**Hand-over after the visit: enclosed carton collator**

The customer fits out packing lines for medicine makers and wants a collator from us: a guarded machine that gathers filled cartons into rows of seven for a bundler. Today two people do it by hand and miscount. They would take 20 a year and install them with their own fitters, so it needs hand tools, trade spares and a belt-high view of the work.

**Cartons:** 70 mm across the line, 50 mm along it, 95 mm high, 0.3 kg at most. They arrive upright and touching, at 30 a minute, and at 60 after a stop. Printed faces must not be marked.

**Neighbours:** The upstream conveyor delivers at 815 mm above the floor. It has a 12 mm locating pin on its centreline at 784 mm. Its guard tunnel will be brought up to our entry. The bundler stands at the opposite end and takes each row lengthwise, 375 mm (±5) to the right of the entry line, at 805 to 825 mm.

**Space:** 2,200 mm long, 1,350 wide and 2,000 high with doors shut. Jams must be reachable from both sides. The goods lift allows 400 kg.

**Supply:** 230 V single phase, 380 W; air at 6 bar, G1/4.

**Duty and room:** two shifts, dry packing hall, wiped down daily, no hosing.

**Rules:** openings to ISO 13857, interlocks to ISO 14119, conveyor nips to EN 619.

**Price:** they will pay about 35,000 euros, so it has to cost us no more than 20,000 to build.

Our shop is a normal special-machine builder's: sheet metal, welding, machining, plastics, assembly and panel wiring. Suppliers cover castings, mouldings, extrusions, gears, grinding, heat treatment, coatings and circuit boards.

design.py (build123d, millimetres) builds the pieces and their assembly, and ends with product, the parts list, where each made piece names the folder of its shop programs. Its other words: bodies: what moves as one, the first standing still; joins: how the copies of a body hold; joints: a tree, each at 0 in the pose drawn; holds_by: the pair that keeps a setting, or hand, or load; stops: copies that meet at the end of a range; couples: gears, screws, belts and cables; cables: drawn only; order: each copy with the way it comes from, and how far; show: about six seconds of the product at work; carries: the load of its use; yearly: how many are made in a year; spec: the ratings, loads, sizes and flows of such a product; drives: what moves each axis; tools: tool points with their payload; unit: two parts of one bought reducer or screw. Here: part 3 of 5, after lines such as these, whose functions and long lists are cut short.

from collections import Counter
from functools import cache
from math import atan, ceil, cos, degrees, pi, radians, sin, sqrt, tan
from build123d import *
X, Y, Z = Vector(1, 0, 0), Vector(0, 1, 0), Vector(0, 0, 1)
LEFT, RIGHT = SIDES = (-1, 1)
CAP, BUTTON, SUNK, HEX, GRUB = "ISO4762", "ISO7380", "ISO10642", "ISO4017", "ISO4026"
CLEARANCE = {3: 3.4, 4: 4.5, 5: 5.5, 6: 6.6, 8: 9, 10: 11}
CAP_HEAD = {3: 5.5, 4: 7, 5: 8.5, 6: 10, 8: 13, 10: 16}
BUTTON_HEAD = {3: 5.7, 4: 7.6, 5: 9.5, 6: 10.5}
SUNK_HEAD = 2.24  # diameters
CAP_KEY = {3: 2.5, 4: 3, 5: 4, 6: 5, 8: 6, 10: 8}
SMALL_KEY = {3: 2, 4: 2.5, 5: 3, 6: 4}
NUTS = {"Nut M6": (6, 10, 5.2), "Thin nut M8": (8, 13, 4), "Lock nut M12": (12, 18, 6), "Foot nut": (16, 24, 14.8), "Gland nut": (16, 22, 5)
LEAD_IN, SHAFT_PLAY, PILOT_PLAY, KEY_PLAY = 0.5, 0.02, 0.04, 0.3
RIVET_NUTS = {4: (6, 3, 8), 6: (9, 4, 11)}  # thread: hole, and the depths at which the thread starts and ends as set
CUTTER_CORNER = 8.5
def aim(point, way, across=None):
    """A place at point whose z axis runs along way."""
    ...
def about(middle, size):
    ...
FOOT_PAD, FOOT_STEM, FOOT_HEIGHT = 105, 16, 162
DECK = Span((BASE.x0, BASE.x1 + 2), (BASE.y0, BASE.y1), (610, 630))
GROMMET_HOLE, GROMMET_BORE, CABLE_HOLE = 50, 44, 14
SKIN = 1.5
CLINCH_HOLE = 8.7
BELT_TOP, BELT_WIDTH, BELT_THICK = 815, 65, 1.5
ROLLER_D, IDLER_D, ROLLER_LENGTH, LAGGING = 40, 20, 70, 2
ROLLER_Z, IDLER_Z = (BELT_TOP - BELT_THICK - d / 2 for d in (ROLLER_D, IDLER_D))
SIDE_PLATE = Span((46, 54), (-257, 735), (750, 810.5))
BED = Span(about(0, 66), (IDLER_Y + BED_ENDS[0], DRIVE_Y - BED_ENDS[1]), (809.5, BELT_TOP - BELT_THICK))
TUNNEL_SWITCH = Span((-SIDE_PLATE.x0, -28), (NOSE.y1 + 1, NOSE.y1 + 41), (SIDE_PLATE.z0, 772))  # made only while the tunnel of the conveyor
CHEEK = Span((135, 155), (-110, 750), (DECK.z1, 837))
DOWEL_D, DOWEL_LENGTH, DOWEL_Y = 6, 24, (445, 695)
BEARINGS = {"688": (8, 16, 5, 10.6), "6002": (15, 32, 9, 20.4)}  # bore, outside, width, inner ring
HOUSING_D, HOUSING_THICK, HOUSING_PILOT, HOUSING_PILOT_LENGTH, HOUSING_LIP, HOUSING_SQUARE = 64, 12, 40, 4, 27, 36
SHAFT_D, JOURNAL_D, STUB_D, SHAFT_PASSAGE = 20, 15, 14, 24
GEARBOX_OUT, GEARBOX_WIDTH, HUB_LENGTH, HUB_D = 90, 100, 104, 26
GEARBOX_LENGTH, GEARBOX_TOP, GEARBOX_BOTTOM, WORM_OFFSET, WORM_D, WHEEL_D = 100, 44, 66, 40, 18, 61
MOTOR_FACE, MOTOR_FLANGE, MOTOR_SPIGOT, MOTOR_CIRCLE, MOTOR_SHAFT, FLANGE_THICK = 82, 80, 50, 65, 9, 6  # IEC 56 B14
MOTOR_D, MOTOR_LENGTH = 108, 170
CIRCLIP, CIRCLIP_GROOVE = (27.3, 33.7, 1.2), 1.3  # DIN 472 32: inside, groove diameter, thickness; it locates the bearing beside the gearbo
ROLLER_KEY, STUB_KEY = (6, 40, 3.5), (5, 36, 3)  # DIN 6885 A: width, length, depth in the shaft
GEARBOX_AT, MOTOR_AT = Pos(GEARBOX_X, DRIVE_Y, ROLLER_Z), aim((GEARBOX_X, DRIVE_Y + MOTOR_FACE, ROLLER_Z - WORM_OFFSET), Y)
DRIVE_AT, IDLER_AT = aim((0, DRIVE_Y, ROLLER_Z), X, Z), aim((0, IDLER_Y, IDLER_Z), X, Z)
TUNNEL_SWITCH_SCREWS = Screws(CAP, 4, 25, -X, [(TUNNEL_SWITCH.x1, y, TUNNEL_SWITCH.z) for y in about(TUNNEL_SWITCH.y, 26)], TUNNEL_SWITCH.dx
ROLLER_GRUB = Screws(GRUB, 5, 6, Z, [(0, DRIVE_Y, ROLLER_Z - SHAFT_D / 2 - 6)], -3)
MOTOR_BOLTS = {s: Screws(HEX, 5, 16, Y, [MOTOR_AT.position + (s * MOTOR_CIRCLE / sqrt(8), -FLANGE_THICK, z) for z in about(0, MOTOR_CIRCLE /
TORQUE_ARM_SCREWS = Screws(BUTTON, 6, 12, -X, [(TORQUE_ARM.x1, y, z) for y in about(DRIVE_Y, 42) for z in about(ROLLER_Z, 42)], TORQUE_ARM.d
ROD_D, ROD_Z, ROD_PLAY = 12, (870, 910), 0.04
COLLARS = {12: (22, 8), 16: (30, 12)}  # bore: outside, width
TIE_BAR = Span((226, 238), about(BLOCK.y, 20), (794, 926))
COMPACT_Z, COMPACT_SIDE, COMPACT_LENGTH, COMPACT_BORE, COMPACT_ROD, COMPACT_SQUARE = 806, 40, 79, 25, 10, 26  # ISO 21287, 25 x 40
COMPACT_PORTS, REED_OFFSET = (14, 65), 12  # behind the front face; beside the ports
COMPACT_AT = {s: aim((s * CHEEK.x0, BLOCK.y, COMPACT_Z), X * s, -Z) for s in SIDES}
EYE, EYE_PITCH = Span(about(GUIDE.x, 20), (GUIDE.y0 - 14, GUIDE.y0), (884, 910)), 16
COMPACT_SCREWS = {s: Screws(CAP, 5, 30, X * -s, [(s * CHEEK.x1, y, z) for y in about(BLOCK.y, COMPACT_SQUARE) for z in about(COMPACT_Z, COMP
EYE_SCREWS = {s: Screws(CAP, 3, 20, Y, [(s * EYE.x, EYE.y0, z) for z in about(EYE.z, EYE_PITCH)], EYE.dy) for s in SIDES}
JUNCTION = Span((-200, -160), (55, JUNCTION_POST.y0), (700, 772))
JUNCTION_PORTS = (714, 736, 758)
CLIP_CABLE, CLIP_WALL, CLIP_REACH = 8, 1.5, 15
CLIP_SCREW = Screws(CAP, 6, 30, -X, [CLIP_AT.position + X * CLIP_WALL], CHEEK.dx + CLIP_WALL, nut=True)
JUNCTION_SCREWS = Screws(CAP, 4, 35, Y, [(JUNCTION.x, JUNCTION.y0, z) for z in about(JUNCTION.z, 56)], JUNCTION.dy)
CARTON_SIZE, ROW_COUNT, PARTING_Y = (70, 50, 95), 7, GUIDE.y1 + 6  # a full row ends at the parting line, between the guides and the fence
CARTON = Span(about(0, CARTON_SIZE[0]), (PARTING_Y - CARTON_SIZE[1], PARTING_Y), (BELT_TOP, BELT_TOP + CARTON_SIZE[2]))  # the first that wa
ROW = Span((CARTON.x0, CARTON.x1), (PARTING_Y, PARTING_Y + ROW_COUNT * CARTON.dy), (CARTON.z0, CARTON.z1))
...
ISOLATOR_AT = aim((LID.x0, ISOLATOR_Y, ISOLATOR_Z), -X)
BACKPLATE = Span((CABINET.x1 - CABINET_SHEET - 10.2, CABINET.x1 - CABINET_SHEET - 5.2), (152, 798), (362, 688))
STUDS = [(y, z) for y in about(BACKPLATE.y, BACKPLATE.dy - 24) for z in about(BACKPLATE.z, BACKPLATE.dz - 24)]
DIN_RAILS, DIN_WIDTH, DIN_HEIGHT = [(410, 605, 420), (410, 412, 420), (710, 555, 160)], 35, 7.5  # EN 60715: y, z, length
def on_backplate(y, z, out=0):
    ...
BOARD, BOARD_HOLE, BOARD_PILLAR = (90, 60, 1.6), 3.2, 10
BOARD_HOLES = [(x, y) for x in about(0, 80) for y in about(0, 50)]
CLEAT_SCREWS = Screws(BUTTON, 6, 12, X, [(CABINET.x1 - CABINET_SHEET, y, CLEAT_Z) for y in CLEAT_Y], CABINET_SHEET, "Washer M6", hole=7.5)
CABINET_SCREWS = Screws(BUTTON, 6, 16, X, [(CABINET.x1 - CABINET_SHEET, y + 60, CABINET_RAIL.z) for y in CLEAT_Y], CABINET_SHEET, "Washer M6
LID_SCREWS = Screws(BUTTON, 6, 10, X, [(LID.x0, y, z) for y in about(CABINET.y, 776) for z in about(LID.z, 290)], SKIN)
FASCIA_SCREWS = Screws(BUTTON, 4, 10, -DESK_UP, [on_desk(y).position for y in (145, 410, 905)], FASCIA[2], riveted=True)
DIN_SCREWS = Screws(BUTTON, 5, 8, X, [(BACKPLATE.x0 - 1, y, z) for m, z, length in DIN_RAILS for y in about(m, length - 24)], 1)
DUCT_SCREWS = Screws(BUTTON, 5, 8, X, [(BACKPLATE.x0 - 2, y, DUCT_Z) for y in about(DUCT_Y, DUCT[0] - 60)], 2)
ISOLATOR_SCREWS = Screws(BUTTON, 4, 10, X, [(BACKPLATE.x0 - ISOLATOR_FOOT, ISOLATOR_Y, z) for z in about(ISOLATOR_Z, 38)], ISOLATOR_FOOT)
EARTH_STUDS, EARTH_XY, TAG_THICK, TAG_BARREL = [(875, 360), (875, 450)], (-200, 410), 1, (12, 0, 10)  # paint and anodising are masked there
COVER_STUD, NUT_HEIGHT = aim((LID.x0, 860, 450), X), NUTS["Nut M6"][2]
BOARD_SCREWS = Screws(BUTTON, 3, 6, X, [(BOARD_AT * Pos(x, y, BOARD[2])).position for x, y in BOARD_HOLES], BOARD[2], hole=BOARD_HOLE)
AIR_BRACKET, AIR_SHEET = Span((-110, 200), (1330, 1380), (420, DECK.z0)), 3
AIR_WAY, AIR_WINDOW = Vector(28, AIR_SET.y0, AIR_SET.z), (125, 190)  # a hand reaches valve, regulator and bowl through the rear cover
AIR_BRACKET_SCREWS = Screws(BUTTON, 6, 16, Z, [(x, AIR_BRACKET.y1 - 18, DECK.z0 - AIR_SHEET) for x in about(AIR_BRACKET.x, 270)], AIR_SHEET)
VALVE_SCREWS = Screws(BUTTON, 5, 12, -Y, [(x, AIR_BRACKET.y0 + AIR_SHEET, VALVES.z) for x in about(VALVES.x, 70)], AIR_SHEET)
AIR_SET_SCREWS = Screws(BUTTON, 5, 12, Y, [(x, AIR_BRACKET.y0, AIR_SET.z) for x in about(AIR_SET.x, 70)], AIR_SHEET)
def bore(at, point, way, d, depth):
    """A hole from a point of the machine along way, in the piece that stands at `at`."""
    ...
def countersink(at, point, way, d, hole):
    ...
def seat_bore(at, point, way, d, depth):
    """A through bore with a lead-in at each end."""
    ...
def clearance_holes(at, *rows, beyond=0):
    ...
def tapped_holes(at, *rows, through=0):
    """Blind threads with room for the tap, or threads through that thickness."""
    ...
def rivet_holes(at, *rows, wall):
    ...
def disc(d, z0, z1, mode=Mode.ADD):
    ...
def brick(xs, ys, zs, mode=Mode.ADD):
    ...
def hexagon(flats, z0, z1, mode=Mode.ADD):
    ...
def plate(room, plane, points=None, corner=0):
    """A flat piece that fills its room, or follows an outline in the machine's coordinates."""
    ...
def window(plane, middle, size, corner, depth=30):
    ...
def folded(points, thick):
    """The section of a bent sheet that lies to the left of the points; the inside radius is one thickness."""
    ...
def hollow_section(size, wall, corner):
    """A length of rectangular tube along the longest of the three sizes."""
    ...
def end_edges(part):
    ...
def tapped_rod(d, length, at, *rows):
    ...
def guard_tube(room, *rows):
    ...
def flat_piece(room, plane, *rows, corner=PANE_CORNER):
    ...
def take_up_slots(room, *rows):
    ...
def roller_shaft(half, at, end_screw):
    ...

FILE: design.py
def make_end_block():
    b = OUTER_BLOCK
    with BuildPart() as block:
        Box(*b.size)
        seat_bore(b.at, (b.x0, b.y, CROSS_Z), X, CROSS_D, b.dx)
        bore(b.at, (b.x0, FULL_EYE.Y, FULL_EYE.Z), X, SENSOR_D, b.dx)
        tapped_holes(b.at, OUTER_BLOCK_SCREWS)
    return block.part


def make_shaft_support():
    b = INNER_BLOCK
    with BuildPart() as block:
        Box(*b.size)
        seat_bore(b.at, (b.x0, b.y, CROSS_Z), X, CROSS_D, b.dx)
        tapped_holes(b.at, INNER_BLOCK_SCREWS)
        tapped_holes(b.at, CROSS_GRUBS, through=14)
    return block.part


def make_cross_shaft():
    return tapped_rod(CROSS_D - SHAFT_PLAY, SLIDE_PLATE.dx, Pos())


def make_carriage():
    c = CARRIAGE
    near, far = c.y0 + UPRIGHT_WIDTH, c.y1 - UPRIGHT_WIDTH
    with BuildPart() as carriage:
        with BuildSketch(c.plane(Plane.YZ)) as side:
            Polygon((c.y0, c.z0), (c.y1, c.z0), (c.y1, c.z1), (far, c.z1), (far, BRIDGE_TOP), (near, BRIDGE_TOP), (near, c.z1), (c.y0, c.z1), align=None)
            fillet(side.vertices().group_by(Axis.Y)[1], 12)
        extrude(amount=c.dx / 2, both=True)
        for y in CROSS_Y:
            seat_bore(c.at, (c.x0, y, CROSS_Z), X, BALL_BUSH_D, c.dx)
        clearance_holes(c.at, LUG_SCREWS)
        tapped_holes(c.at, PUSHER_COVER_SCREWS)
    return carriage.part


def make_drive_lug():
    with BuildPart() as lug:
        Box(*LUG.size)
        tapped_holes(LUG.at, LUG_SCREWS)
        bore(LUG.at, (LUG.x0, LUG.y, RAM_Z), X, CLEARANCE[RAM_ROD], LUG.dx)
    return lug.part


def make_striker():
    with BuildPart() as striker:
        Box(*LUG.size)
        tapped_holes(LUG.at, LUG_SCREWS)
    return striker.part


def make_cylinder_bracket():
    b = RAM_BRACKET
    with BuildPart() as bracket:
        Box(*b.size)
        seat_bore(b.at, (b.x0, b.y, RAM_Z), X, RAM_NOSE + 0.5, b.dx)
        tapped_holes(b.at, RAM_BRACKET_SCREWS)
    return bracket.part


def make_absorber_bracket():
    b = DAMPER_BRACKETS[RIGHT]
    with BuildPart() as bracket:
        Box(*b.size)
        bore(b.at, (b.x0, b.y, RAM_Z), X, SENSOR_D, b.dx)
        tapped_holes(b.at, DAMPER_BRACKET_SCREWS)
    return bracket.part


def make_pusher_cover():
    c, t = PUSHER_COVER, PUSHER_SHEET
    edge = c.x0 + 3 * t
    with BuildPart() as cover:
        extrude(c.plane(Plane.XZ) * folded([(c.x1, c.z0), (c.x1, c.z1), (edge, c.z1)], t), c.dy / 2, both=True)
        extrude(c.plane(Plane.XZ).offset(c.y - CARRIAGE.y) * folded([(edge, c.z1), (c.x0, c.z1), (c.x0, PUSHER_SKIRT_Z)], t), PUSHER_SKIRT / 2, both=True)
        with Locations(c.at.inverse()):
            for y in CROSS_Y:
                brick((CARRIAGE.x0, edge), about(y, UPRIGHT_WIDTH), (c.z1 - t, c.z1))
        clearance_holes(c.at, PUSHER_COVER_SCREWS)
        tapped_holes(c.at, PUSHER_FACE_SCREWS, FENCE_SCREWS, PUSHER_TOP_SCREWS, through=t)
    return cover.part


def make_pusher_face():
    return flat_piece(PUSHER_FACE, Plane.YZ, PUSHER_FACE_SCREWS, corner=3)


def make_fence():
    f = FENCE
    with BuildPart() as fence:
        extrude(f.plane(Plane.YZ) * folded([(f.y1, f.z1), (f.y0, f.z1), (f.y0, f.z0)], FENCE_SHEET), f.dx / 2, both=True)
        clearance_holes(f.at, FENCE_SCREWS)
    return fence.part


def make_drive_cover():
    c, t = DRIVE_COVER, DRIVE_COVER_SHEET
    edge = c.x0 + 3 * t
    with BuildPart() as cover:
        with Locations(c.at.inverse()):
            brick((edge, c.x1), (c.y0, c.y1), (c.z1 - t, c.z1))
            brick((COVER_POST.x0, edge), (COVER_POST.y0, COVER_POST.y1), (c.z1 - t, c.z1))
        extrude(c.plane(Plane.XZ).offset(c.y - c.y1) * folded([(edge, c.z1), (c.x0, c.z1), (c.x0, c.z0)], t), c.y1 - DRIVE_SKIRT_Y, dir=-Y)
        window(c.plane(Plane.XY), *DRIVE_COVER_SLOT, 3)
        clearance_holes(c.at, DRIVE_COVER_SCREWS)
    return cover.part


def make_cover_post():
    with BuildPart() as post:
        Box(*COVER_POST.size)
        tapped_holes(COVER_POST.at, DRIVE_COVER_SCREWS, COVER_POST_SCREWS)
    return post.part


def make_slide_post():
    return tapped_rod(POST_D, SLIDE_PLATE.z0 - DECK.z1, Pos(*SLIDE_POST, DECK.z1), POST_SCREWS, SLIDE_SCREWS)


def make_table_post():
    return tapped_rod(POST_D, DEAD_PLATE.z0 - DECK.z1, Pos(*TABLE_POSTS[0], DECK.z1), POST_SCREWS, DEAD_PLATE_SCREWS)


def make_dead_plate():
    p, front, side, rear = DEAD_PLATE, DEAD_PLATE_FRONT, DEAD_PLATE_SIDE, DEAD_PLATE_REAR
    with BuildPart() as dead:
        plate(p, Plane.XY, [(p.x0, front[1]), front, (front[0], p.y0), (p.x1, p.y0), (p.x1, side[1]), side, (side[0], p.y1), (rear[0], p.y1), rear, (p.x0, rear[1])], 2)
        with BuildSketch(p.plane(Plane.XY)), Locations(*((seat.X, seat.Y) for seat in END_STOP_SCREWS.seats)):
            SlotCenterToCenter(2 * END_STOP_RANGE, END_STOP_SCREWS.hole, rotation=90)
        extrude(amount=p.dz, both=True, mode=Mode.SUBTRACT)
        clearance_holes(p.at, DEAD_PLATE_SCREWS, FRONT_RAIL_SCREWS)
    return dead.part


def make_end_stop():
    s, (x, low) = END_STOP, END_STOP_STEP
    hollow = (x + s.dz - low, s.z0 + low)
    with BuildPart() as stop:
        with BuildSketch(s.plane(Plane.XZ)) as face:
            Polygon((s.x0, s.z0 + 4), (END_STOP_HEEL, s.z0), (s.x1, s.z0), (s.x1, hollow[1]), hollow, (x, s.z1), (s.x0, s.z1), align=None)
            fillet(face.vertices().sort_by_distance((*hollow, 0))[0], CUTTER_CORNER)
        extrude(amount=s.dy / 2, both=True)
        tapped_holes(s.at, END_STOP_SCREWS)
    return stop.part


def make_front_rail():
    with BuildPart() as rail:
        Box(*FRONT_RAIL.size)
        tapped_holes(FRONT_RAIL.at, FRONT_RAIL_SCREWS)
    return rail.part


# ================================================================ outfeed
def make_outfeed_side_plate():
    p, hollow = OUT_PLATE, (OUT_BOSS_Y, SIDE_PLATE.z1)
    with BuildPart() as side:
        with BuildSketch(p.plane(Plane.YZ)) as face:
            Polygon((p.y0, p.z0), (p.y1, p.z0), (p.y1, p.z1), (OUT_BOSS_Y, p.z1), hollow, (p.y0, hollow[1]), align=None)
            fillet(face.vertices().sort_by_distance((*hollow, 0))[0], CUTTER_CORNER)
        extrude(amount=p.dx / 2, both=True)
        take_up_slots(p, OUT_SPINDLE_SCREWS[RIGHT], OUT_YOKE_SCREWS[RIGHT])
        seat_bore(p.at, (p.x0, OUT_AXIS.Y, OUT_AXIS.Z), X, HOUSING_PILOT, p.dx)
        clearance_holes(p.at, OUT_SPACER_SCREWS[RIGHT], OUT_NOSE_SCREWS[RIGHT])
        tapped_holes(p.at, OUT_HOUSING_SCREWS[RIGHT], OUT_TORQUE_PIN_SCREW, through=p.dx)
        tapped_holes(p.at, OUT_RAIL_SCREWS[RIGHT])
    return side.part


def make_outfeed_bed():
    b = OUT_BED
    half = [(BED.dx / 2, b.y0), (BED.dx / 2, b.y1 - BED_FORK), (b.dx / 2, b.y1 - BED_FORK), (b.dx / 2, b.y1), (FORK_WIDTH / 2, b.y1), (FORK_WIDTH / 2, b.y1 - FORK_DEPTH)]
    with BuildPart() as bed:
        plate(b, Plane.XY, [(b.x + s * x, y) for s in SIDES for x, y in half[::s]], 3)
        clearance_holes(b.at, OUT_BED_SCREWS)
    return bed.part


def make_outfeed_shaft():
    return roller_shaft(SIDE_PLATE.x1, OUT_DRIVE_AT, OUT_SHAFT_END_SCREW)


def make_outfeed_bracket():
    b, knee = OUT_BRACKET, OUT_BRACKET_KNEE
    with BuildPart() as bracket:
        with BuildSketch(b.plane(Plane.XZ)) as face:
            Polygon((b.x0, b.z0), (knee[0], b.z0), knee, (b.x1, knee[1]), (b.x1, b.z1), (b.x0, b.z1), align=None)
            fillet(face.vertices().sort_by_distance((*knee, 0))[0], CUTTER_CORNER)
        extrude(amount=b.dy / 2, both=True)
        clearance_holes(b.at, OUT_FOOT_SCREWS)
        tapped_holes(b.at, OUT_BRACKET_SCREWS)
    return bracket.part


def make_outfeed_right_rail():
    r = OUT_RAILS[RIGHT]
    with BuildPart() as rail:
        Box(*r.size)
        clearance_holes(r.at, OUT_RAIL_SCREWS[RIGHT])
        tapped_holes(r.at, TUNNEL_SCREWS[RIGHT], EYE_BRACKET_SCREWS)
    return rail.part


def make_outfeed_left_rail():
    r = OUT_RAILS[LEFT]
    with BuildPart() as rail:
        plate(r, Plane.XY, [(r.x0, r.y0), (r.x1, r.y0 + RAIL_MITRE), (r.x1, r.y1), (r.x0, r.y1)])
        clearance_holes(r.at, OUT_RAIL_SCREWS[LEFT])
        tapped_holes(r.at, TUNNEL_SCREWS[LEFT])
    return rail.part


def make_outfeed_tunnel():
    t = TUNNEL
    with BuildPart() as tunnel:
        extrude(t.plane(Plane.XZ) * folded([(t.x1, t.z0), (t.x1, t.z1), (t.x0, t.z1), (t.x0, t.z0)], OUT_SHEET), t.dy / 2, both=True)
        clearance_holes(t.at, *TUNNEL_SCREWS.values())
    return tunnel.part


def make_nip_cover():
    c = NIP_COVER
    with BuildPart() as cover:
        extrude(c.plane(Plane.YZ) * folded([(c.y0, c.z0), (c.y1, c.z0), (c.y1, c.z1)], OUT_SHEET), c.dx / 2, both=True)
        clearance_holes(c.at, NIP_COVER_SCREWS)
    return cover.part


def make_sensor_bracket():
    b = EYE_BRACKET
    with BuildPart() as bracket:
        Box(*b.size)
        bore(b.at, (b.x0, OUT_EYE.Y, OUT_EYE.Z), X, SENSOR_D, b.dx)
        clearance_holes(b.at, EYE_BRACKET_SCREWS)
    return bracket.part

# ================================================================ column, head and row sensor
def make_column():
    with BuildPart() as column:
        Cylinder(COLUMN.dx / 2, COLUMN.dz)
        Hole(COLUMN.dx / 2 - COLUMN_WALL)
        tapped_holes(COLUMN.at, COLUMN_SCREWS)
        tapped_holes(COLUMN.at, ARM_SCREWS, HEAD_BLOCK_SCREWS, through=COLUMN_WALL + 2)
    return column.part


def make_cable_pipe():
    with BuildPart() as pipe:
        Cylinder(PIPE.dx / 2, PIPE.dz)
        Hole(PIPE.dx / 2 - PIPE_WALL)
        tapped_holes(PIPE.at, PIPE_FOOT_SCREWS, PIPE_HEAD_SCREWS)
    return pipe.part


def make_head_block():
    b = HEAD_BLOCK
    with BuildPart() as block:
        plate(b, Plane.XY, corner=6)
        seat_bore(b.at, (b.x, b.y - COLUMN_PLAY / 2, b.z0), Z, COLUMN.dx + COLUMN_PLAY, b.dz)
        clearance_holes(b.at, HEAD_BLOCK_SCREWS, beyond=2)
        tapped_holes(b.at, HEAD_SCREWS)
    return block.part


def make_head_plate():
    with BuildPart() as head:
        plate(HEAD_PLATE, Plane.XY, HEAD_OUTLINE, 10)
        clearance_holes(HEAD_PLATE.at, HEAD_SCREWS, PIPE_HEAD_SCREWS, BOX_SCREWS, LAMP_SCREWS)
        for x, y in HEAD_WAYS:
            bore(HEAD_PLATE.at, (x, y, HEAD_PLATE.z0), Z, CABLE_HOLE, HEAD_PLATE.dz)
    return head.part


def make_plate_arm():
    with BuildPart() as arm:
        Box(*ARM.size)
        bore(ARM.at, (COLUMN.x, COLUMN.y, ARM.z0), Z, COLUMN.dx, ARM.dz)
        clearance_holes(ARM.at, ARM_SCREWS, beyond=2)
        tapped_holes(ARM.at, BACK_PLATE_SCREWS)
    return arm.part


def make_stack_plate():
    p = BACK_PLATE
    with BuildPart() as back:
        Box(*p.size)
        chamfer(back.edges().filter_by(Axis.Y), BACK_PLATE_CORNER)
        clearance_holes(p.at, BACK_PLATE_SCREWS)
        for x, z in BACK_PLATE_HOLES:
            bore(p.at, (x, p.y0, z), Y, CLEARANCE[8], p.dy)
    return back.part


def make_sensor_post():
    return tapped_rod(SENSOR_POST.dx - ROD_PLAY, SENSOR_POST.dz, Pos(SENSOR_POST.x, SENSOR_POST.y, SENSOR_POST.z0), SENSOR_POST_SCREW, HEAD_SCREWS)


def make_sensor_clamp():
    c = CLAMP
    with BuildPart() as clamp:
        Box(*c.size)
        seat_bore(c.at, (c.x, SENSOR_POST.y, c.z0), Z, SENSOR_POST.dx, c.dz)
        bore(c.at, (c.x0, ROW_EYE.Y, c.z), X, SENSOR_D, c.dx)
        bore(c.at, (c.x, c.y1, c.z), -Y, 6, c.y1 - SENSOR_POST.y)
    return clamp.part


# ================================================================ guard
def make_left_front_post():
    return guard_tube(FRONT_POST[LEFT], FRONT_PANE_SCREWS, HINGE_POST_SCREWS[LEFT], SILL_SCREWS, HOOD_POST_SCREWS[LEFT])


def make_right_front_post():
    p = FRONT_POST[RIGHT]
    with BuildPart() as post:
        hollow_section(p.size, POST_WALL, POST_CORNER)
        rivet_holes(p.at, FRONT_PANE_SCREWS, STEP_PANE_SCREWS, HINGE_POST_SCREWS[RIGHT], wall=POST_WALL)
        for z in SPARE_POST_HOLES:
            bore(p.at, (p.x, p.y0, z), Y, CLEARANCE[6], POST_WALL)
    return post.part


def make_left_rear_post():
    return guard_tube(REAR_POST[LEFT], REAR_PANE_SCREWS, REAR_HINGE_POST_SCREWS[LEFT], SILL_SCREWS)


def make_right_rear_post():
    return guard_tube(REAR_POST[RIGHT], REAR_PANE_SCREWS, REAR_HINGE_POST_SCREWS[RIGHT])


def make_top_rail():
    return guard_tube(TOP_RAIL[LEFT], ROOF_SCREWS)


def make_end_rail():
    return guard_tube(END_RAIL, FRONT_PANE_SCREWS)


def make_left_bottom_rail():
    with BuildPart() as tube:
        hollow_section(BOTTOM_RAIL[LEFT].size, POST_WALL, POST_CORNER)
        bore(Pos(), (POST / 2, 0, 0), -X, 4.5, POST_WALL)  # vent for welding
    return tube.part


def make_right_bottom_rail():
    return guard_tube(BOTTOM_RAIL[RIGHT], RAIL_CLIP_SCREW, RIGHT_FLOOR_SCREWS)


def make_left_door_post():
    return guard_tube(DOOR_POST[LEFT], SWITCH_SCREWS[LEFT], REAR_SWITCH_SCREWS[LEFT])


def make_right_door_post():
    return guard_tube(DOOR_POST[RIGHT], SWITCH_SCREWS[RIGHT], REAR_SWITCH_SCREWS[RIGHT])


def make_corner_plate():
    return flat_piece(CORNER_PLATE, Plane.XZ, corner=0)


def make_crossbar():
    return guard_tube(CROSSBAR, STEP_PANE_SCREWS)


def make_step_post():
    return guard_tube(STEP_POST, HOOD_POST_SCREWS[RIGHT], STEP_POST_SCREW)


def make_step_rail():
    with BuildPart() as tube:
        hollow_section(STEP_RAIL.size, POST_WALL, POST_CORNER)
        bore(Pos(), (0, POST / 2, 0), -Y, 4.5, POST_WALL)  # vent for welding
    return tube.part


def make_riser():
    return guard_tube(RISER, SILL_SCREWS)


def make_left_bearer():
    return guard_tube(BEARER[LEFT], LEFT_FLOOR_SCREWS)


def make_right_bearer():
    return guard_tube(BEARER[RIGHT])


def make_rear_bearer():
    return guard_tube(REAR_BEARER, LEFT_FLOOR_SCREWS)


def make_bearer_bar():
    return flat_piece(BEARER_BAR, Plane.XY, BEARER_SCREWS, corner=0)


def make_front_floor():
    f, x, y = FRONT_FLOOR, CABINET.x1 + FLOOR_GAP, CABINET.y0 - FLOOR_GAP
    with BuildPart() as floor:
        plate(f, Plane.XY, [(f.x0, f.y0), (f.x1, f.y0), (f.x1, f.y1), (x, f.y1), (x, y), (f.x0, y)], 4)
        clearance_holes(f.at, FRONT_FLOOR_SCREWS)
    return floor.part


def make_left_floor():
    f = LEFT_FLOOR
    with BuildPart() as floor:
        extrude(f.plane(Plane.XZ) * folded([(f.x0, f.z1), (f.x0, f.z0), (f.x1, f.z0)], PANE), f.dy / 2, both=True)
        clearance_holes(f.at, LEFT_FLOOR_SCREWS)
    return floor.part


def right_floor(f):
    with BuildPart() as floor:
        extrude(f.plane(Plane.XZ) * folded([(f.x1, f.z1), (f.x0, f.z1), (f.x0, f.z0)], PANE), f.dy / 2, both=True)
        clearance_holes(f.at, RIGHT_FLOOR_SCREWS, DECK_EDGE_SCREWS)
    return floor.part


def make_right_front_floor():
    return right_floor(RIGHT_FLOORS[0])


def make_right_rear_floor():
    return right_floor(RIGHT_FLOORS[1])


def make_sill():
    return flat_piece(SILL, Plane.YZ, SILL_SCREWS, corner=0)


def make_front_pane():
    p, left, x, z = FRONT_PANE, HOOD.x0 - 2, STEP_PANE.x0 - 2, STEP_PANE.z1 + 2
    with BuildPart() as pane:
        plate(p, Plane.XZ, [(p.x0, p.z0), (left, p.z0), (left, CROSSBAR.z0), (x, CROSSBAR.z0), (x, z), (p.x1, z), (p.x1, p.z1), (p.x0, p.z1)], PANE_CORNER)
        clearance_holes(p.at, FRONT_PANE_SCREWS)
    return pane.part


def make_step_pane():
    p, right = STEP_PANE, HOOD.x1 + 2
    with BuildPart() as pane:
        plate(p, Plane.XZ, [(p.x0, CROSSBAR.z0), (right, CROSSBAR.z0), (right, p.z0), (p.x1, p.z0), (p.x1, p.z1), (p.x0, p.z1)], PANE_CORNER)
        clearance_holes(p.at, STEP_PANE_SCREWS)
    return pane.part


def make_rear_pane():
    p, w = REAR_PANE, OUT_WINDOW
    with BuildPart() as pane:
        plate(p, Plane.XZ, corner=PANE_CORNER)
        window(p.plane(Plane.XZ), (w.x, w.z), (w.dx, w.dz), PANE_CORNER)
        clearance_holes(p.at, REAR_PANE_SCREWS)
    return pane.part


def make_left_rear_door():
    d, ear_y, ear_z = REAR_DOOR[LEFT], REAR_HINGE_Y - HINGE_LEAF - 10, HINGE_Z[0] - HINGE_LENGTH / 2
    with BuildPart() as door:
        plate(d, Plane.YZ, [(d.y0, d.z0), (ear_y, d.z0), (ear_y, ear_z), (d.y1, ear_z), (d.y1, d.z1), (d.y0, d.z1)], PANE_CORNER)
        clearance_holes(d.at, REAR_HINGE_DOOR_SCREWS[LEFT], REAR_HANDLE_SCREWS[LEFT], REAR_KEY_SCREWS[LEFT], REAR_STILE_SCREWS[LEFT])
    return door.part


def make_right_rear_door():
    return flat_piece(REAR_DOOR[RIGHT], Plane.YZ, REAR_HINGE_DOOR_SCREWS[RIGHT], REAR_HANDLE_SCREWS[RIGHT], REAR_KEY_SCREWS[RIGHT], REAR_STILE_SCREWS[RIGHT])


def make_roof():
    return flat_piece(ROOF, Plane.XY, ROOF_SCREWS)


def make_left_door():
    d, ear_y, ear_z = DOOR[LEFT], HINGE_Y + HINGE_LEAF + 10, HINGE_Z[0] - HINGE_LENGTH / 2
    with BuildPart() as door:
        plate(d, Plane.YZ, [(d.y0, ear_z), (ear_y, ear_z), (ear_y, d.z0), (d.y1, d.z0), (d.y1, d.z1), (d.y0, d.z1)], PANE_CORNER)
        clearance_holes(d.at, HINGE_DOOR_SCREWS[LEFT], HANDLE_SCREWS[LEFT], KEY_SCREWS[LEFT], STILE_SCREWS[LEFT])
    return door.part


def make_right_door():
    return flat_piece(DOOR[RIGHT], Plane.YZ, HINGE_DOOR_SCREWS[RIGHT], HANDLE_SCREWS[RIGHT], KEY_SCREWS[RIGHT], STILE_SCREWS[RIGHT])


def door_stile(s, stile_row, key_row):
    with BuildPart() as stile:
        Box(*s.size)
        tapped_holes(s.at, stile_row, through=s.dx)
        tapped_holes(s.at, key_row)
    return stile.part


def make_left_door_stile():
    return door_stile(STILE[LEFT], STILE_SCREWS[LEFT], KEY_SCREWS[LEFT])


def make_right_door_stile():
    return door_stile(STILE[RIGHT], STILE_SCREWS[RIGHT], KEY_SCREWS[RIGHT])


def make_left_rear_door_stile():
    return door_stile(REAR_STILE[LEFT], REAR_STILE_SCREWS[LEFT], REAR_KEY_SCREWS[LEFT])


def make_right_rear_door_stile():
    return door_stile(REAR_STILE[RIGHT], REAR_STILE_SCREWS[RIGHT], REAR_KEY_SCREWS[RIGHT])


# ================================================================ hood
def make_hood_top():
    t, x, y = HOOD_TOP, STEP_POST.x0 - 3, STEP_POST.y0 - 3
    with BuildPart() as top:
        plate(t, Plane.XY, [(t.x0, t.y0), (t.x1, t.y0), (t.x1, y), (x, y), (x, t.y1), (t.x0, t.y1)], 4)
        with Locations((0, VENT_Y - t.y)), GridLocations(*VENT_PITCH, *VENT_COUNT):
            Hole(VENT_D / 2)
        clearance_holes(t.at, STRIP_SCREWS[1])
    return top.part


def make_hood_front():
    with BuildPart() as front:
        Box(*HOOD_FRONT.size)
        fillet(front.edges().filter_by(Axis.Y).group_by(Axis.Z)[0], 2 * PANE)
        for mouth in (MOUTH, MOUTH_TOP):
            window(HOOD_FRONT.plane(Plane.XZ), (mouth.x, mouth.z), (mouth.dx, mouth.dz), PANE_CORNER)
        clearance_holes(HOOD_FRONT.at, HOOD_FRONT_SCREWS)
    return front.part


def make_hood_left_side():
    s, ear_y, ear_top = HOOD_SIDE[LEFT], CABINET.y0 - FLOOR_GAP, BOTTOM_RAIL[LEFT].z0  # the ear shuts the corner before the cabinet
    with BuildPart() as side:
        plate(s, Plane.YZ, [(s.y0, s.z0), (s.y1, s.z0), (s.y1, DECK.z1), (ear_y, DECK.z1), (ear_y, ear_top), (s.y1, ear_top), (s.y1, s.z1), (s.y0, s.z1)], 4)
        clearance_holes(s.at, TRAY_SCREWS[LEFT], HOOD_POST_SCREWS[LEFT])
    return side.part


def make_hood_right_side():
    s = HOOD_SIDE[RIGHT]
    with BuildPart() as side:
        plate(s, Plane.YZ, corner=2)
        window(s.plane(Plane.YZ), (s.y1, STEP_RAIL.z), (2 * (s.y1 + 2), POST + 4), 4)
        clearance_holes(s.at, TRAY_SCREWS[RIGHT], HOOD_POST_SCREWS[RIGHT])
    return side.part


def make_hood_tray():
    t = TRAY
    with BuildPart() as tray:
        extrude(t.plane(Plane.XZ) * folded([(t.x0, t.z1), (t.x0, t.z0), (t.x1, t.z0), (t.x1, t.z1)], PANE), t.dy / 2, both=True)
        clearance_holes(t.at, STRIP_SCREWS[-1], *TRAY_SCREWS.values())
    return tray.part


def make_hood_strip():
    with BuildPart() as strip:
        Box(*STRIP)
        tapped_holes(STRIPS[1].at, STRIP_SCREWS[1], HOOD_FRONT_SCREWS, through=STRIP[2])
    return strip.part


# ================================================================ control cabinet
def make_cabinet_shell():
    c, t = CABINET, CABINET_SHEET
    under_desk = DESK.z1 - t * tan(radians(DESK_SLOPE)) - t / cos(radians(DESK_SLOPE))
    with BuildPart() as shell:
        section = folded([(CABINET_FRONT.x1, c.z0), (c.x1, c.z0), (c.x1, c.z1), (DESK.x1, c.z1), (DESK.x1, under_desk)], t)
        extrude(c.plane(Plane.XZ) * section, DESK.dy / 2, both=True)
        clearance_holes(c.at, CLEAT_SCREWS, CABINET_SCREWS)
        for y, z in STUDS + EARTH_STUDS:
            bore(c.at, (c.x1, y, z), -X, 6, t)
        for way in CABINET_WAYS:
            bore(c.at, way, -X, GROMMET_HOLE, t)
        for y in GLAND_Y:
            bore(c.at, (GLAND_X, y, c.z1), -Z, GLAND_HOLE, t)
    return shell.part


def cabinet_end(holes):
    c, d = CABINET, DESK
    with BuildPart() as end:
        plate(CABINET_END, Plane.XZ, [(c.x0, c.z0), (c.x1, c.z0), (c.x1, c.z1), (d.x1, c.z1), (d.x1, d.z1), (d.x0, DESK_LOW), (d.x0, d.z0), (c.x0, d.z0)], 2)
        for x, z in holes:
            bore(CABINET_END.at, (x, c.y0, z), Y, GLAND_HOLE, CABINET_SHEET)
    return end.part


def make_cabinet_near_end():
    return cabinet_end(SPARE_HOLES)


def make_cabinet_far_end():
    return cabinet_end([(MAINS_ENTRY.X, MAINS_ENTRY.Z)])


def make_cabinet_front():
    f = CABINET_FRONT
    with BuildPart() as front:
        Box(*f.size)
        window(Plane.YZ, (0, 0), CABINET_OPENING, 5)
        for seat in LID_SCREWS.seats:
            bore(f.at, (f.x0, seat.Y, seat.Z), X, CLINCH_HOLE, f.dx)
    return front.part


def make_desk():
    d = DESK
    with BuildPart() as desk:
        extrude(d.plane(Plane.XZ) * folded([(d.x1, d.z1), (d.x0, DESK_LOW), (d.x0, d.z0)], CABINET_SHEET), d.dy / 2, both=True)
        for y0, y1 in DESK_WINDOWS:
            window(Plane(d.at.inverse() * on_desk((y0 + y1) / 2, 0)), (0, 0), (DESK_WINDOW_WIDTH, y1 - y0), 3, 2 * CABINET_SHEET)
        rivet_holes(d.at, FASCIA_SCREWS, wall=CABINET_SHEET + 1)
    return desk.part


def make_fascia():
    with BuildPart() as fascia:
        with BuildSketch():
            RectangleRounded(*FASCIA[:2], 3)
            with Locations(*((0, y - DESK.y) for y in (STOP_Y, *RED_Y, *GREEN_Y))):
                Circle(BUTTON_HOLE / 2, mode=Mode.SUBTRACT)  # IEC 60947-5-1
            with Locations((0, KEYPAD_Y - DESK.y)):
                RectangleRounded(KEYPAD_TAIL[0] + 2, KEYPAD_TAIL[1] + 2, 1, mode=Mode.SUBTRACT)
        extrude(amount=FASCIA[2])
        clearance_holes(FASCIA_AT, FASCIA_SCREWS)
    return fascia.part


def make_cabinet_cover():
    c, relief = LID, 3 * SKIN
    with BuildPart() as cover:
        extrude(c.plane(Plane.XZ) * folded([(c.x1, c.z1), (c.x0, c.z1), (c.x0, c.z0), (c.x1, c.z0)], SKIN), c.dy / 2 - relief, both=True)
        extrude(c.plane(Plane.XY) * folded([(c.x1, c.y1), (c.x0, c.y1), (c.x0, c.y0), (c.x1, c.y0)], SKIN), c.dz / 2 - relief, both=True)
        clearance_holes(c.at, LID_SCREWS)
        bore(c.at, ISOLATOR_AT.position, X, BUTTON_HOLE, SKIN)
        bore(c.at, COVER_STUD.position, X, 6, SKIN)
    return cover.part


def make_backplate():
    p = BACKPLATE
    with BuildPart() as back:
        plate(p, Plane.YZ, corner=5)
        for y, z in STUDS:
            bore(p.at, (p.x0, y, z), X, 7, p.dx)
        tapped_holes(p.at, DIN_SCREWS, DUCT_SCREWS, ISOLATOR_SCREWS, through=p.dx)
        for seat in BOARD_SCREWS.seats:
            bore(p.at, (p.x0, seat.Y, seat.Z), X, BOARD_SCREWS.d, p.dx)
    return back.part


def make_valve_board():
    with BuildPart() as board:
        with BuildSketch():
            Rectangle(*BOARD[:2])
            with Locations(*BOARD_HOLES):
                Circle(BOARD_HOLE / 2, mode=Mode.SUBTRACT)
        extrude(amount=BOARD[2])
    return board.part


def make_air_bracket():
    b = AIR_BRACKET
    with BuildPart() as bracket:
        extrude(b.plane(Plane.YZ) * folded([(b.y1, b.z1), (b.y0, b.z1), (b.y0, b.z0)], AIR_SHEET), b.dx / 2, both=True)
        clearance_holes(b.at, AIR_BRACKET_SCREWS, VALVE_SCREWS, AIR_SET_SCREWS)
        bore(b.at, AIR_WAY, -Y, GROMMET_HOLE, AIR_SHEET)
    return bracket.part


# ================================================================ bought parts
def boss(point, way, d, length):
    with Locations(aim(point, way)):
        Cylinder(d / 2, length, align=(Align.CENTER, Align.CENTER, Align.MIN))


def thread_holes(at, row):
    """The tapped holes of a bought unit."""
    tapped_holes(at, row, through=row.thread_depth)


@cache
def make_screw(kind, d, length):
    with BuildPart() as screw:
        disc(d, -length, 0)
        chamfer(screw.edges().sort_by(Axis.Z)[0], min(0.6, 0.12 * d))
        if kind == CAP:
            disc(CAP_HEAD[d], 0, d)
            hexagon(CAP_KEY[d], 0.45 * d, d, Mode.SUBTRACT)
        elif kind == BUTTON:
            rim, top = BUTTON_HEAD[d] / 2, 0.55 * d
            with BuildSketch(Plane.XZ):
                Polygon((0, 0), (rim, 0), (rim, 0.2 * top), (0.8 * rim, 0.65 * top), (0.48 * rim, top), (0, top), align=None)
            revolve(axis=Axis.Z)
            hexagon(SMALL_KEY[d], 0.4 * top, top, Mode.SUBTRACT)
        elif kind == SUNK:
            Cone(d / 2, SUNK_HEAD * d / 2, (SUNK_HEAD - 1) * d / 2, align=(Align.CENTER, Align.CENTER, Align.MAX))
            hexagon(SMALL_KEY[d], -0.44 * d, 0, Mode.SUBTRACT)
        elif kind == HEX:
            hexagon(1.6 * d, 0, 0.7 * d)
        else:
            hexagon(d / 2, -d / 2, 0, Mode.SUBTRACT)
    return screw.part


@cache
def make_ring(inside, outside, height):
    with BuildPart() as ring:
        disc(outside, 0, height)
        Hole(inside / 2)
    return ring.part


@cache
def make_nut(name):
    d, flats, height = NUTS[name]
    with BuildPart() as nut:
        hexagon(flats, 0, height)
        Hole(d / 2)
    return nut.part


def make_bearing(number):
    inside, outside, width, ring = BEARINGS[number]
    return make_ring(inside, ring, width), make_ring(ring + 0.2, outside, width)


def make_pin(d, length):
    with BuildPart() as pin:
        disc(d, 0, length)
        chamfer(pin.edges().sort_by(Axis.Z)[-1], 0.6)
    return pin.part


def make_dowel():
    with BuildPart() as dowel:
        disc(DOWEL_D, 0, DOWEL_LENGTH)
        chamfer(end_edges(dowel), 0.6)
    return dowel.part


def make_circlip():
    inside, outside, thick = CIRCLIP
    with BuildPart() as clip:
        disc(outside, 0, thick)
        Hole(inside / 2)
        brick((0, outside), about(0, 8), (0, thick), Mode.SUBTRACT)  # without the eyes for the pliers
    return clip.part


def make_key(width, length, _depth):
    with BuildPart() as key:
        with BuildSketch():
            SlotOverall(length, width)
        extrude(amount=width)
    return key.part


def make_clinch_nut():
    with BuildPart() as nut:
        disc(11, 0, 4)
        disc(CLINCH_HOLE, -0.9, 0)
        Hole(3)
    return nut.part


def make_pillar(d, flats, height, stud):
    with BuildPart() as pillar:
        hexagon(flats, 0, height)
        disc(d, -stud, 0)
        disc(d, 3, height, Mode.SUBTRACT)
    return pillar.part


def make_foot():
    with BuildPart() as foot:
        with BuildSketch(Plane.XZ):
            Polygon((0, 0), (FOOT_PAD / 2, 0), (FOOT_PAD / 2, 7), (18, 26), (0, 26), align=None)
        revolve(axis=Axis.Z)
        hexagon(22, 26, 38)
        disc(FOOT_STEM, 38, FOOT_HEIGHT)
    return foot.part


def make_grommet(hole, length, inside=0):
    with BuildPart() as grommet:
        disc(hole + 4, 0, 2)
        disc(hole, -length, 0)  # without the ribs that grip the hole
        if inside:
            Hole(inside / 2)
    return grommet.part


def make_rivet_nut(d):
    hole, _, end = RIVET_NUTS[d]
    with BuildPart() as nut:
        disc(hole, -end, 0)  # a plain sleeve, without the thin neck that setting folds out behind the wall
        Cone(hole / 2, hole / 2 + LEAD_IN, LEAD_IN, align=(Align.CENTER, Align.CENTER, Align.MAX))
        Hole(d / 2)
    return nut.part


def make_earth_tag():
    with BuildPart() as tag:
        disc(12, 0, TAG_THICK)
        brick((0, TAG_BARREL[0]), about(0, 4), (0, TAG_THICK))
        boss((TAG_BARREL[0], 0, 0), Z, 5, TAG_BARREL[2])
        Hole(3.2)
    return tag.part


def make_cable_clip():
    eye = aim((CLIP_REACH, 0, CLIP_CABLE / 2 + CLIP_WALL), Y)
    with BuildPart() as clip:
        brick((-7, CLIP_REACH + 3), about(0, 12), (0, CLIP_WALL))
        Hole(CLIP_SCREW.hole / 2)
        with Locations(eye):
            Cylinder(CLIP_CABLE / 2 + CLIP_WALL - 0.1, 12)
            Cylinder(CLIP_CABLE / 2 + 0.1, 12, mode=Mode.SUBTRACT)
    return clip.part

def make_lagging():
    with BuildPart() as sleeve:
        Cylinder(ROLLER_D / 2, ROLLER_LENGTH)
        Hole(ROLLER_D / 2 - LAGGING + 0.05)
        bore(DRIVE_AT, ROLLER_GRUB.seats[0], -ROLLER_GRUB.way, ROLLER_GRUB.hole, 6)  # lets the key reach the set screw
    return sleeve.part


def make_mains_plug():
    with BuildPart() as plug:
        disc(36, 14, 58)
        disc(14, 0, 14)
        for x in about(0, 19):  # CEE 7/7
            boss((x, 0, 58), Z, 4.8, 19)
    return plug.part


def make_gland():
    with BuildPart() as gland:
        disc(16, -8, 0)
        hexagon(19, 0, 3.5)
        disc(15.2, 3.5, 5.5)
        disc(21.2, 5.5, 25)
        chamfer(gland.edges().sort_by(Axis.Z)[-1], 3)
        Hole(4.7)
    return gland.part


def make_belt(pitch):
    """Round the drive roller at the origin and the idler a pitch before it, level on top."""
    rise = IDLER_Z - ROLLER_Z
    sag = 2 * atan(rise / pitch)
    drive, idler, up, along, under = Vector(), Vector(-pitch, rise), Vector(0, 1), Vector(1, 0), Vector(-sin(sag), -cos(sag))
    with BuildPart() as belt:
        with BuildSketch(Plane.YZ):
            for grow, mode in ((BELT_THICK, Mode.ADD), (0, Mode.SUBTRACT)):
                large, small = ROLLER_D / 2 + grow, IDLER_D / 2 + grow
                with BuildLine():
                    Line(idler + up * small, drive + up * large)
                    ThreePointArc(drive + up * large, drive + along * large, drive + under * large)
                    Line(drive + under * large, idler + under * small)
                    ThreePointArc(idler + under * small, idler - along * small, idler + up * small)
                make_face(mode=mode)
        extrude(amount=BELT_WIDTH / 2, both=True)
    return belt.part


def make_gearbox():
    with BuildPart() as case:
        brick(about(0, GEARBOX_WIDTH), about(0, GEARBOX_LENGTH), (-GEARBOX_BOTTOM, GEARBOX_TOP))
        fillet(case.edges().filter_by(Axis.X).group_by(Axis.Z)[-1], 30)
        with Locations(GEARBOX_AT.inverse() * MOTOR_AT):
            disc(40, GEARBOX_LENGTH / 2 - MOTOR_FACE, 0)
            disc(MOTOR_FLANGE, -FLANGE_THICK, 0)
            disc(MOTOR_SPIGOT, -3, 0, Mode.SUBTRACT)
            disc(WORM_D + 0.1, -MOTOR_FACE - 40.1, 0, Mode.SUBTRACT)
        with Locations(aim((0, 0, 0), X)):
            Cylinder(HUB_D / 2 + 0.05, GEARBOX_WIDTH, mode=Mode.SUBTRACT)
            Cylinder(WHEEL_D / 2 + 3, 18.2, mode=Mode.SUBTRACT)
        clearance_holes(GEARBOX_AT, *MOTOR_BOLTS.values())
        thread_holes(GEARBOX_AT, TORQUE_ARM_SCREWS)
    return case.part


def make_worm_wheel():
    width, _, depth = STUB_KEY
    with BuildPart() as wheel:
        Cylinder(HUB_D / 2, HUB_LENGTH)
        Cylinder(WHEEL_D / 2, 18)
        Hole(STUB_D / 2)
        brick((0, STUB_D / 2 + width - depth + KEY_PLAY), about(0, width), about(0, HUB_LENGTH), Mode.SUBTRACT)
    return wheel.part


def make_worm():
    with BuildPart() as worm:
        disc(WORM_D, -MOTOR_FACE - 40, -3)
        disc(MOTOR_SHAFT, -22, 0, Mode.SUBTRACT)
        brick((0, 5.9), about(0, 3), (-22, 0), Mode.SUBTRACT)
    return worm.part


def make_motor():
    with BuildPart() as motor:
        disc(MOTOR_D - 12, 14, MOTOR_LENGTH)
        with Locations((0, 0, 70)), PolarLocations(MOTOR_D / 2 - 4, 20):
            Box(8, 2.5, 100)
        disc(MOTOR_D, 124, MOTOR_LENGTH)
        chamfer(motor.edges().sort_by(Axis.Z)[-1], 8)
        disc(MOTOR_FLANGE, 0, 14)
        disc(MOTOR_SPIGOT, -2.5, 0)
        brick((40, 78), about(0, 66), (85, 150))
        disc(12.1, -2.5, 30, Mode.SUBTRACT)
        disc(50.6, 29.9, 110.1, Mode.SUBTRACT)
        disc(12.1, 110, 130, Mode.SUBTRACT)
        for row in MOTOR_BOLTS.values():
            thread_holes(MOTOR_AT, row)
    return motor.part


def make_motor_rotor():
    with BuildPart() as rotor:
        disc(MOTOR_SHAFT, -20, 0)
        brick((0, 5.7), about(0, 3), (-18, -5))
        disc(12, 0, 128)
        disc(50, 30, 110)
    return rotor.part


def make_guide_cylinder():
    with BuildPart() as body:
        brick(about(0, COMPACT_SIDE), about(0, COMPACT_SIDE), (-COMPACT_LENGTH, 0))
        chamfer(body.edges().filter_by(Axis.Z), 3)
        for back in COMPACT_PORTS:
            boss((COMPACT_SIDE / 2, 0, -back), X, 11, 16)
        brick(about(COMPACT_SIDE / 2, 6), about(REED_OFFSET, 6), about(-COMPACT_LENGTH / 2, 62))  # a reed switch at each end of the stroke, on one lead
        disc(COMPACT_BORE, -69, -15, Mode.SUBTRACT)
        disc(COMPACT_ROD + 0.1, -15, 0, Mode.SUBTRACT)
        thread_holes(COMPACT_AT[RIGHT], COMPACT_SCREWS[RIGHT])
    return body.part


def make_guide_piston():
    with BuildPart() as piston:
        disc(COMPACT_BORE - 0.1, -45, -33)
        disc(COMPACT_ROD, -33, TIE_BAR.x0 - CHEEK.x0 - 14)
        disc(8, 0, TIE_BAR.x1 - CHEEK.x0 + 7)
    return piston.part


def make_pusher_cylinder():
    with BuildPart() as body:
        disc(RAM_BARREL, -RAM_LENGTH, 0)
        disc(RAM_NOSE, 0, RAM_NOSE_LENGTH)
        for back in RAM_PORTS:
            disc(RAM_CAP, *about(-back, 20))
            boss((RAM_BORE / 2 + 1, 0, -back), X, 12, 20)
        for back in (35, RAM_LENGTH - 35):  # reed switches on their bands
            disc(RAM_BARREL + 2, *about(-back, 8))
            brick((-19, -10), about(0, 8), about(-back, 22))
        disc(RAM_BORE, -140, -24, Mode.SUBTRACT)
        disc(RAM_ROD + 0.1, -24, RAM_NOSE_LENGTH, Mode.SUBTRACT)
    return body.part


def make_pusher_piston():
    with BuildPart() as piston:
        disc(RAM_BORE - 0.1, -139, -125)
        disc(RAM_ROD, -125, RAM_REACH)
    return piston.part


def make_coupling():
    with BuildPart() as coupling:
        hexagon(19, -16, 0)
        hexagon(13, -COUPLING_LENGTH, -16)
        disc(RAM_ROD, 0, COUPLING_STUD)
        disc(RAM_ROD, -COUPLING_LENGTH, 13 - COUPLING_LENGTH, Mode.SUBTRACT)
    return coupling.part


def make_shock_absorber():
    with BuildPart() as absorber:
        disc(10, 0, 5)
        disc(SENSOR_D, 5, DAMPER_LENGTH - 5)
        hexagon(8, DAMPER_LENGTH - 5, DAMPER_LENGTH)
    return absorber.part


def make_barrel_photocell():
    with BuildPart() as cell:
        disc(SENSOR_D, 12 - SENSOR_LENGTH, 0)
        disc(SENSOR_D - 1, -SENSOR_LENGTH, 0)
        disc(8, -0.5, 0, Mode.SUBTRACT)
    return cell.part


def make_entry_photocell():
    with BuildPart() as cell:
        Box(*EYE.size)
        fillet(cell.edges().filter_by(Axis.Y), 3)
        boss((-EYE.dx / 2 - 0.5, 0, 0), X, 9, EYE.dx + 1)
        boss((0, 0, -EYE.dz / 2), -Z, 11, 6)
        clearance_holes(EYE.at, EYE_SCREWS[RIGHT])
    return cell.part


def make_junction_box():
    with BuildPart() as box:
        Box(*JUNCTION.size)
        fillet(box.edges().filter_by(Axis.Y), 3)
        for z in JUNCTION_PORTS:
            boss((-JUNCTION.dx / 2, 0, z - JUNCTION.z), -X, 12, 12)
        clearance_holes(JUNCTION.at, JUNCTION_SCREWS)
    return box.part


def make_collar(inside):
    outside, width = COLLARS[inside]
    with BuildPart() as collar:
        disc(outside, 0, width)
        chamfer(end_edges(collar), LEAD_IN)
        Hole(inside / 2 - ROD_PLAY / 2)
        brick((0, outside), about(0, 1), (0, width), Mode.SUBTRACT)
        boss(((inside + outside) / 4, -6, width / 2), Y, 3, 12)
        boss(((inside + outside) / 4, 4, width / 2), Y, 5, 6)
    return collar.part


def make_star_knob():
    with BuildPart() as knob:
        with BuildSketch(Plane.XY.offset(10)):
            Circle(14)
            with PolarLocations(16, 6):
                Circle(4.5, mode=Mode.SUBTRACT)
        extrude(amount=10)
        disc(13, 0, 10)
        disc(6, -KNOB_LENGTH, 0)
    return knob.part


def make_carton():
    with BuildPart() as carton:
        Box(*CARTON.size)
    return carton.part


def make_carton_row():
    with BuildPart() as row:
        Box(*ROW.size)
        with Locations((0, 0, ROW.dz / 2)), GridLocations(0, CARTON.dy, 1, ROW_COUNT - 1):
            Box(ROW.dx, 1, 2 * ROW.dz - 10, mode=Mode.SUBTRACT)
    return row.part


def make_terminal_box():
    b = TERMINAL_BOX
    with BuildPart() as box:
        Box(*b.size)
        fillet(box.edges().filter_by(Axis.Y), 5)
        brick(about(0, b.dx - 8), (-b.dy / 2 - 3, 0), about(0, b.dz - 8))
        thread_holes(b.at, BOX_SCREWS)
    return box.part


def make_lamp():
    down = Vector(sin(radians(LAMP_LEAN)), 0, -cos(radians(LAMP_LEAN)))
    joint = down * LAMP_ARM
    with BuildPart() as lamp:
        with Locations(aim(joint, down, Y)):
            Box(40, 44, 56)
        fillet(lamp.edges(), 9)
        disc(62, -14, 0)
        boss(down * 8, down, 32, LAMP_ARM - 8)
        boss(joint + down * 14 - Y * 23, Y, 14, 46)
        boss(joint, down, 16, 46)
        for rib in (-1, 0, 1):
            brick(about(joint.X + 20 + 18 * rib, 14), (-150, 20), (joint.Z - 46, joint.Z - 38))
        brick(about(joint.X + 20, 50), (-150, 20), (joint.Z - 58, joint.Z - 42))
        thread_holes(Pos(LAMP_ROOT), LAMP_SCREWS)
    return lamp.part


def make_hinge_post_leaf():
    half = HINGE_LENGTH / 2
    with BuildPart() as leaf:
        brick((HINGE_OUT - FIXED_LEAF, HINGE_OUT), (-HINGE_LEAF, -KNUCKLE / 2 - 1), (-half, half))
        for end in SIDES:
            ends = (end * half / 2, end * half)
            disc(KNUCKLE, *ends)
            brick((0, HINGE_OUT - PANE - 1), (-KNUCKLE / 2 - 1, 0), ends)
            brick((-14, 0), (-6, HINGE_OUT - PANE - DOOR_LEAF), ends)  # the stop at 90 degrees
        disc(6, -half, half)
        clearance_holes(HINGES[0], HINGE_POST_SCREWS[LEFT])
    return leaf.part


def make_hinge_door_leaf():
    middle = about(0, HINGE_LENGTH / 2 - 0.2)
    with BuildPart() as leaf:
        brick((HINGE_OUT - PANE - DOOR_LEAF, HINGE_OUT - PANE), (KNUCKLE / 2 + 1, HINGE_LEAF), about(0, HINGE_LENGTH))
        brick((0, KNUCKLE / 2), (0, KNUCKLE / 2 + 1), middle)
        disc(KNUCKLE, *middle)
        disc(6.1, *middle, Mode.SUBTRACT)
        thread_holes(HINGES[0], HINGE_DOOR_SCREWS[LEFT])
    return leaf.part


def make_handle():
    half = HANDLE_PITCH / 2
    with BuildPart() as handle:
        with BuildLine():
            FilletPolyline((-half, 0, 0), (-half, 0, HANDLE_OUT), (half, 0, HANDLE_OUT), (half, 0, 0), radius=20)
        with BuildSketch(), Locations((-half, 0)):
            Circle(HANDLE_D / 2)
        sweep()
        thread_holes(HANDLES[0], HANDLE_SCREWS[LEFT])
    return handle.part


def make_door_switch():
    with BuildPart() as switch:
        Box(*DOOR_SWITCH, align=(Align.MAX, Align.CENTER, Align.MIN))
        fillet(switch.edges().filter_by(Axis.Z), 2)
        clearance_holes(SWITCHES[0], SWITCH_SCREWS[LEFT])
    return switch.part


def make_door_magnet():
    with BuildPart() as key:
        with Locations((0, 0, DOOR_SWITCH[2])):
            Box(*DOOR_KEY, align=(Align.MIN, Align.CENTER, Align.MAX))
        fillet(key.edges().filter_by(Axis.X), 2)
        clearance_holes(SWITCHES[0], KEY_SCREWS[LEFT])
    return key.part


def make_tunnel_switch():
    with BuildPart() as switch:
        Box(*TUNNEL_SWITCH.size)
        fillet(switch.edges().filter_by(Axis.X), 2)
        clearance_holes(TUNNEL_SWITCH.at, TUNNEL_SWITCH_SCREWS)
    return switch.part


def make_tube_plug(height):
    inside = POST - 2 * POST_WALL, height - 2 * POST_WALL
    with BuildPart() as plug:
        with BuildSketch():
            RectangleRounded(POST, height, POST_CORNER)
        extrude(amount=2)
        with BuildSketch():
            RectangleRounded(*inside, 2)
            Rectangle(inside[0] - 5, inside[1] - 5, mode=Mode.SUBTRACT)
        extrude(amount=-12)
    return plug.part


def make_push_button(mushroom=False):
    with BuildPart() as button:
        disc(40, 18, 32) if mushroom else disc(23, 0, 13)
        fillet(button.edges().sort_by(Axis.Z)[-1], 6 if mushroom else 2)
        disc(29, 0, 8)
        disc(22, -14, 18 if mushroom else 0)
        disc(20, -42, -14)
    return button.part


def make_isolator():
    with BuildPart() as switch:
        brick(about(0, 48), about(0, 48), (0, ISOLATOR_FOOT))
        brick(about(0, 48), about(0, 26), (0, ISOLATOR_DEPTH))
        brick(about(0, ISOLATOR_SHAFT), about(0, ISOLATOR_SHAFT), (0, BACKPLATE.x0 - LID.x0 - 3))
        clearance_holes(on_backplate(ISOLATOR_Y, ISOLATOR_Z), ISOLATOR_SCREWS)
    return switch.part


def make_keypad():
    with BuildPart() as keypad:
        with BuildSketch():
            RectangleRounded(*KEYPAD[:2], 4)
        extrude(amount=KEYPAD[2])
        with Locations((0, -35, KEYPAD[2])), GridLocations(18, 22, 2, 6):
            Box(13, 15, 1.2)
        brick(about(0, 30), (42, 98), (KEYPAD[2] - 0.5, KEYPAD[2]), Mode.SUBTRACT)
        brick(about(0, KEYPAD_TAIL[0]), about(0, KEYPAD_TAIL[1]), (-14, 0))
    return keypad.part


def make_isolator_handle():
    with BuildPart() as handle:
        disc(56, 0, 10)
        brick(about(0, 14), about(0, 58), (10, 26))
        fillet(handle.edges().group_by(Axis.Z)[-1], 3)
        disc(22, -14, 0)
        brick(about(0, ISOLATOR_SHAFT + 0.4), about(0, ISOLATOR_SHAFT + 0.4), (-14, 0), Mode.SUBTRACT)
        countersink(Pos(), (0, 0, -14), Z, 14, ISOLATOR_SHAFT)
    return handle.part


def make_din_rail(y, z, length):
    with BuildPart() as rail:
        brick(about(0, length), about(0, 27), (0, DIN_HEIGHT))
        brick(about(0, length), about(0, DIN_WIDTH), (DIN_HEIGHT - 1, DIN_HEIGHT))
        brick(about(0, length), about(0, 25), (1, DIN_HEIGHT), Mode.SUBTRACT)
        clearance_holes(on_backplate(y, z), DIN_SCREWS)
    return rail.part
